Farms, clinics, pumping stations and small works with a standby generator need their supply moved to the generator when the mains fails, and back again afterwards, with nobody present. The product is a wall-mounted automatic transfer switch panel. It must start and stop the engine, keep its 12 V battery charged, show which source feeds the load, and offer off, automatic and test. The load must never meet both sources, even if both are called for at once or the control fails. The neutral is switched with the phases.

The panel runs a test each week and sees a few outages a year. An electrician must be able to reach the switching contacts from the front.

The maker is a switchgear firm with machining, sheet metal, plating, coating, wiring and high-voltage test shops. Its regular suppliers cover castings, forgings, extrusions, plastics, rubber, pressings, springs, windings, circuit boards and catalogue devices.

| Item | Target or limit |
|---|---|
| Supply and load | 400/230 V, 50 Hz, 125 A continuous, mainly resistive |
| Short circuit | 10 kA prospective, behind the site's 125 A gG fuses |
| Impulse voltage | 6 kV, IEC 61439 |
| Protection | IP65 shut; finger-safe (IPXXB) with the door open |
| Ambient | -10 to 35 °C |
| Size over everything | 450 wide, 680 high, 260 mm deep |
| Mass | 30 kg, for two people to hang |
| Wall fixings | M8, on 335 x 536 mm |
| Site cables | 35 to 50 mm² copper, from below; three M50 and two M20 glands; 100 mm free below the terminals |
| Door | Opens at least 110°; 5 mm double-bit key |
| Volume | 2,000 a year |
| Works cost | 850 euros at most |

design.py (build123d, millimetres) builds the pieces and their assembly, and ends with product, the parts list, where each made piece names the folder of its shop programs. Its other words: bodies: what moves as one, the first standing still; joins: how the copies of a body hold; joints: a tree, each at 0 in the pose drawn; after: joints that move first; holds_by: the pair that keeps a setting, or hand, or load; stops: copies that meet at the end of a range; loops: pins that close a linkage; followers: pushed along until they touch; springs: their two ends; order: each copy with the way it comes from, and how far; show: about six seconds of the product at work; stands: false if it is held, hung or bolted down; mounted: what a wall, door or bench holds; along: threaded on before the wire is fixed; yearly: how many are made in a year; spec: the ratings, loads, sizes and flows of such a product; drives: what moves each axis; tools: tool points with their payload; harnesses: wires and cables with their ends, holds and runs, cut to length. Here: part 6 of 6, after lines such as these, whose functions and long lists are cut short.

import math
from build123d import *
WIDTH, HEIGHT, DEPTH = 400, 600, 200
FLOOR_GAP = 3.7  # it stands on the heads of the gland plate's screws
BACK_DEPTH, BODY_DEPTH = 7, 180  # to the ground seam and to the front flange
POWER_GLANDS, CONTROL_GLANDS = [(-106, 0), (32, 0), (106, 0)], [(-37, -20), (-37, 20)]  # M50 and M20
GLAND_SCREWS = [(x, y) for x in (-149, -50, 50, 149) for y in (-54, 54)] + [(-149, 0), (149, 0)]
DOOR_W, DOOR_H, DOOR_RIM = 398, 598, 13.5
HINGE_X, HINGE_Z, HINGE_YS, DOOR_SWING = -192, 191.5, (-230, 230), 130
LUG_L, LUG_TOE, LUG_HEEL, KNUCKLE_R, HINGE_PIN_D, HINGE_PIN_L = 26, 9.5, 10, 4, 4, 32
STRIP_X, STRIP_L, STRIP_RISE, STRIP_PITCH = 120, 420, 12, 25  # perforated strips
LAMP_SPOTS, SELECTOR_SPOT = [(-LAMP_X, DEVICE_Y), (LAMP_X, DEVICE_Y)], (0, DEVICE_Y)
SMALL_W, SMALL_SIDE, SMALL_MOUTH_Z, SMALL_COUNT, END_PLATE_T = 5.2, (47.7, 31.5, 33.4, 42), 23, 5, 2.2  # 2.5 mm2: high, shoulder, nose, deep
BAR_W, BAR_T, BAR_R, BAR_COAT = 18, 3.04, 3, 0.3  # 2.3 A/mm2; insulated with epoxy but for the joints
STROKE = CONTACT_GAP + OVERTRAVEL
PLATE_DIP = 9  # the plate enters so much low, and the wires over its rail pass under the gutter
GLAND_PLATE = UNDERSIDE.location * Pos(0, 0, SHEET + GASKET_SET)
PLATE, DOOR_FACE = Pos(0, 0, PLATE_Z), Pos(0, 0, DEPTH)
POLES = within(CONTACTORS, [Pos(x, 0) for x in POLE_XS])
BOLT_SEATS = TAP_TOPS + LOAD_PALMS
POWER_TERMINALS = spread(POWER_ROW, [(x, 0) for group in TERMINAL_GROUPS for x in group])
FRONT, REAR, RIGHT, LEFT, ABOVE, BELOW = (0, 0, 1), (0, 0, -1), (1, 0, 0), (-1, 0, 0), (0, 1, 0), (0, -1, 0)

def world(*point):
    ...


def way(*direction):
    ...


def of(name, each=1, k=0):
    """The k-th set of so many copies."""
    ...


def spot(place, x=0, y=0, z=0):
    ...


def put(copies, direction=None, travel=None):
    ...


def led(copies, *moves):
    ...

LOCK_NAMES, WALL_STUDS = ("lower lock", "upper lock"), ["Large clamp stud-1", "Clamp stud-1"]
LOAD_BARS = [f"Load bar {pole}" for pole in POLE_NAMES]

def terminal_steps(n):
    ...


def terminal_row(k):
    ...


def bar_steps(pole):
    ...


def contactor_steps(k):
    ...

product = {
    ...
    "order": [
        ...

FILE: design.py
        put(of("Rear plug", 4), REAR, 20),
        *(led(copies, (0, 50, 0), (0, 0, 180)) for copies in (["Gland gasket-1"], of("Gasket stop", len(GLAND_SCREWS)))),
        {"group": "gland plate", "steps": [put(["Gland plate-1"]), put(of("Clinch nut", 10), ABOVE, 10), put(["Gland plate stud-1"], BELOW, 15),
                                           *(put(of(f"Large {name}", 3) + of(f"Small {name}", 2), BELOW, 20) for name in ("plug seal", "blanking plug")),
                                           put(of("Large locknut", 3) + of("Small locknut", 2), ABOVE, 20)]},
        led(["@gland plate"], (0, 50, 0), (0, 0, 180)), put(of("Gland plate screw", 10), BELOW, 20),
        put(of("Hinge lug", 2), FRONT, 30), *(led(of(name, 4), (0, 0, -15), (30, 0, 0), (0, 0, 50)) for name in ("Hinge screw seal", "Hinge screw")),
        *contactor_steps(0), *contactor_steps(1),
        {"group": "interlock", "steps": [put(["Interlock half-1"]), put(of("Cam pivot", 2), RIGHT, 15), *(put([cam], RIGHT, 25) for cam in of("Interlock cam", 2)), put(of("Cam spring", 2), RIGHT, 25),
                                         put(["Interlock half-2"], RIGHT, 25), put(["Interlock screw-1"], LEFT, 30), put(["Interlock screw-2"], RIGHT, 30)]},
        {"group": "switch", "steps": [put(["@generator contactor"]), put(["@interlock"], RIGHT, 30), put(["@mains contactor"], RIGHT, 30)]},
        *(step for n in range(len(POWER_TERMINALS)) for step in terminal_steps(n)), *map(bar_steps, range(len(LOAD_BARS))),
        {"group": "plate", "steps": [
            put(["Mounting plate-1"]), put(of("Rail bracket", 3), FRONT, 20), put(of("Bracket washer", 6), FRONT, 60), put(of("Bracket screw", 6), FRONT, 60),
            put(["Power rail-1", "Control rail-1"], FRONT, 60), put(of("Rail washer", 6), FRONT, 70), put(of("Rail screw", 6), FRONT, 70),
            *(put([copy], RIGHT, 340) for copy in (
                "End stop-1", *terminal_row(0), "End stop-2", "End stop-3", "Fuse terminal-1", *of("Auxiliary terminal", SMALL_COUNT), "End plate-1", "End stop-4",
                "End stop-5", *terminal_row(1), "End stop-6", "End stop-7", *terminal_row(2), "End stop-8", "End stop-9", "Standby supply-1", "End stop-10", "End stop-11", "Battery charger-1")),
            *(put(of("Control breaker", 1, k) + of("Breaker toggle", 1, k), RIGHT, 240) for k in (0, 1)), put(["End stop-12"], RIGHT, 100),
            put(["Tap duct-1", "Cross duct-1", "Upright duct-1"], FRONT, 120), put(of("Duct screw", 9), FRONT, 125),
            put(of("Earth bar spacer", 2), FRONT, 120), put(["Earth bar-1"], FRONT, 120), put(of("Earth bar washer", 2), FRONT, 120), put(of("Earth bar screw", 2), FRONT, 125),
            put(of("Earth bolt washer", 3), FRONT, 120), put(of("Earth bolt", 3), FRONT, 120),
            put(["Bar support-1"], FRONT, 120), *(put(of(name, 2, 4), FRONT, 125) for name in ("Foot washer", "Foot screw")),
            put(["@switch"], FRONT, 130), *(put(of(name, 8), FRONT, 170) for name in ("Foot washer", "Foot screw")),
            *(led([f"@{bar}"], (0, BAR_W + 1, 0), (0, 0, 120)) for bar in LOAD_BARS), put(of("Conical washer", 8, 1), FRONT, 100), put(of("Bar bolt", 8), FRONT, 100),
            *(put(of(piece, len(POLES)), FRONT, 100) for piece in ("Power lug", "Tap lug", "Conical washer", "Terminal bolt")),
            *(put(of(piece, 1, first + pole), RIGHT, 80) for pole in range(len(LOAD_BARS)) for piece, first in (("Power lug", len(POLES)), ("Conical washer", len(BOLT_SEATS)), ("Lug bolt", 0))),
            put(of("Tap duct lid", 3), FRONT, 140), led(["Cross duct lid-1"], (0, 0, 6), (50, 0, 0), (0, 0, 140)), led(["Short duct lid-1", "Upright duct lid-1"], (0, 0, 6), (52.5, 0, 0), (0, 0, 140))]},
        put(of("Plate spacer", 4), FRONT, 210), led(["@plate"], (0, 0, 30), (0, -PLATE_DIP, 0), (0, 0, 180)), put(of("Plate washer", 4), FRONT, 200), put(of("Plate nut", 4), FRONT, 200),
        *(led(copies, (18, 0, 0), (0, -35, 0), (12, 0, 0), (0, 0, 170)) for copies in (
            of("Toothed washer", 2), ["Bond lug-1", "Strap lug-1"], of("Earth washer", 2), of("Earth nut", 2))),
        *(put(copies, FRONT, 190) for copies in (["Bond lug-2", "Bond lug-3"], of("Earth washer", 2, 2), of("Bond bolt", 2))),
        *(led([copy], (0, 30, 0), (0, 0, 180)) for copy in ("Bond lug-4", "Earth washer-4", "Earth nut-4")),
        put(["Touch guard-1"], FRONT, 180), *(put(of(name, 8), FRONT, 70) for name in ("Guard washer", "Guard screw")),
        *(led([f"{name}-1"], (30, 0, 0), (0, 0, 60)) for name in ("Clamp spacer", "Clamp standoff", "Cable clamp", "Clamp washer", "Clamp nut",
                                                                  "Large clamp spacer", "Large clamp standoff", "Large clamp", "Large clamp washer", "Large clamp nut")),
        {"group": "board", "steps": [put(["Controller board-1"]), put([*of("Mains terminal block", 2), "Signal terminal block-1"], REAR, 20),
                                     put(of("Display screw", 4), REAR, 35), put(of("Display spacer", 4), FRONT, 15),
                                     put(["Display-1", *of("Key switch", 4)], FRONT, 15), put(of("Display nut", 4), FRONT, 15)]},
        {"group": "controller", "steps": [put(["Controller front-1"]), put(["Controller window-1"], FRONT, 10), put(["Keypad-1", "Display gasket-1"], REAR, 30),
                                          put(["Controller gasket-1"], REAR, 20), put(["@board"], REAR, 30), put(["Controller cover-1"], REAR, 30), put(of("Controller screw", 4), REAR, 40)]},
        {"group": "door", "steps": [
            put(["Door-1"]), put([*of("Door strip", 2), *of("Hinge bracket", 2), "Stay rail-1", "Earth stud-3", "Large clamp stud-2"], REAR, 30), put(["Door seal-1"], REAR, 30),
            put(of("Lock gasket", 2), FRONT, 10), put(of("Lock housing", 2), FRONT, 35), put(of("Lock nut", 2), REAR, 45),
            *(step for k, lock in enumerate(LOCK_NAMES) for step in (
                {"group": f"{lock} spindle", "steps": [put(of("Lock spindle", 1, k)), put(of("Lock O-ring", 1, k), REAR, 20)]}, put([f"@{lock} spindle"], FRONT, 40))),
            *(put(of(name, 2), REAR, 35) for name in ("Lock cam", "Cam washer", "Spring washer", "Cam screw")),
            put(of("Device gasket", 3), FRONT, 10), put(["Lamp-1", "Generator lens-1"], FRONT, 60), put(["Lamp-2", "Mains lens-1"], FRONT, 60),
            put(["Selector-1", "Selector handle-1"], FRONT, 40),
            put([*of("Lamp nut", 2), "Selector nut-1"], REAR, 50), put(["Selector contacts-1"], REAR, 40),
            put(["@controller"], FRONT, 60), put(of("Controller clamp", 2), REAR, 50), put(of("Controller clamp screw", 4), REAR, 40),
            put([*of("Mains plug", 2), "Signal plug-1"], REAR, 40),
            *(put([copy], REAR, 55) for copy in ("Large clamp spacer-2", "Large clamp-2", "Large clamp washer-2", "Large clamp nut-2")),
            *(put(of(name, 3)[1:], REAR, 55) for name in ("Cable clamp", "Clamp washer")), put(of("Clamp screw", 2), REAR, 55), led(of("Clamp nut", 3)[1:], (0, 0, 5.3), (0, -STRIP_PITCH, 0), (20, 0, 0), (0, 0, -40)),
            *(put([copy], REAR, 55) for copy in ("Toothed washer-3", "Strap lug-2", "Earth washer-3", "Earth nut-3"))]},
        {"group": "stay", "steps": [put(["Stay arm-1"]), put(["Stay nut-1"], ABOVE, 10), *(put([copy], BELOW, 15) for copy in ("Stay bush-2", "Stay washer-2", "Spring washer-3", "Stay slide screw-1"))]},
        *(led([copy], (0, -18, 0), (0, 0, 60)) for copy in ("Stay spacer-1", "@stay", "Stay bush-1", "Stay washer-1", "Stay pivot nut-1")),
        led(["@door"], (-12, 0, 0), (0, 0, 60)),
        led(of("Hinge pin", 2), (0, HINGE_PIN_L + 1, 0), (0, 0, (BODY_DEPTH + DEPTH - DOOR_RIM) / 2 - HINGE_Z), (-30, 0, 0)),  # driven in with the door open
    ],
    "show": [
        {"move": {lock: 90 for lock in LOCK_NAMES}, "seconds": 0.7}, {"move": {"door": DOOR_SWING}, "seconds": 1.8},
        {"move": {"mains contactor": STROKE}, "seconds": 0.6}, {"move": {"selector": 45}, "seconds": 0.4}, {"move": {"mains contactor": 0}, "seconds": 0.6},
        {"move": {"generator contactor": STROKE}, "seconds": 0.6}, {"move": {"selector": 0}, "seconds": 0.4}, {"move": {"generator contactor": 0}, "seconds": 0.6},
        {"move": {"mains contactor": STROKE}, "seconds": 0.6},
    ],
    "stands": False, "mounted": ["Back-1"],  # in service it hangs on a wall, by the four plugged holes
    "spec": {
        "size": [WIDTH, None, HEIGHT + FLOOR_GAP],
        "grams": 22000,
        "volts": 400, "amps": 125, "hz": 50, "ka": 10, "bil_kv": 6, "watts_lost": 75, "cooling": "AN", "ip": "IP65",  # 10 kA only behind the site's 125 A fuses
        "mates": [["Power rail-1", "DIN rail"], ["Control rail-1", "DIN rail"], ["Phase shell-1", "DIN foot"], ["Control breaker-1", "DIN foot"], ["Power lug-1", "lug M6"],
                  ["Earth stud-1", "stud M6"], ["Controller front-1", "meter 144"], ["Door-1", "cutout 144"], ["Lamp-1", "22 mm device"],
                  ["Door-1", "22 mm hole", world(*spot(DOOR_FACE, *LAMP_SPOTS[0])), way(*FRONT)],
                  ["Gland plate-1", "gland hole M50", world(*spot(GLAND_PLATE, *POWER_GLANDS[0])), way(*BELOW)],
                  ["Gland plate-1", "gland hole M20", world(*spot(GLAND_PLATE, *CONTROL_GLANDS[0])), way(*BELOW)]],
        "swap": {"pull": way(*FRONT), "grip": "Mounting plate-1", "release": "door", "live": False, "tools": True},  # its nuts, the stay's arm, the looms' standoffs and ends, and the leads come off first
    },
}
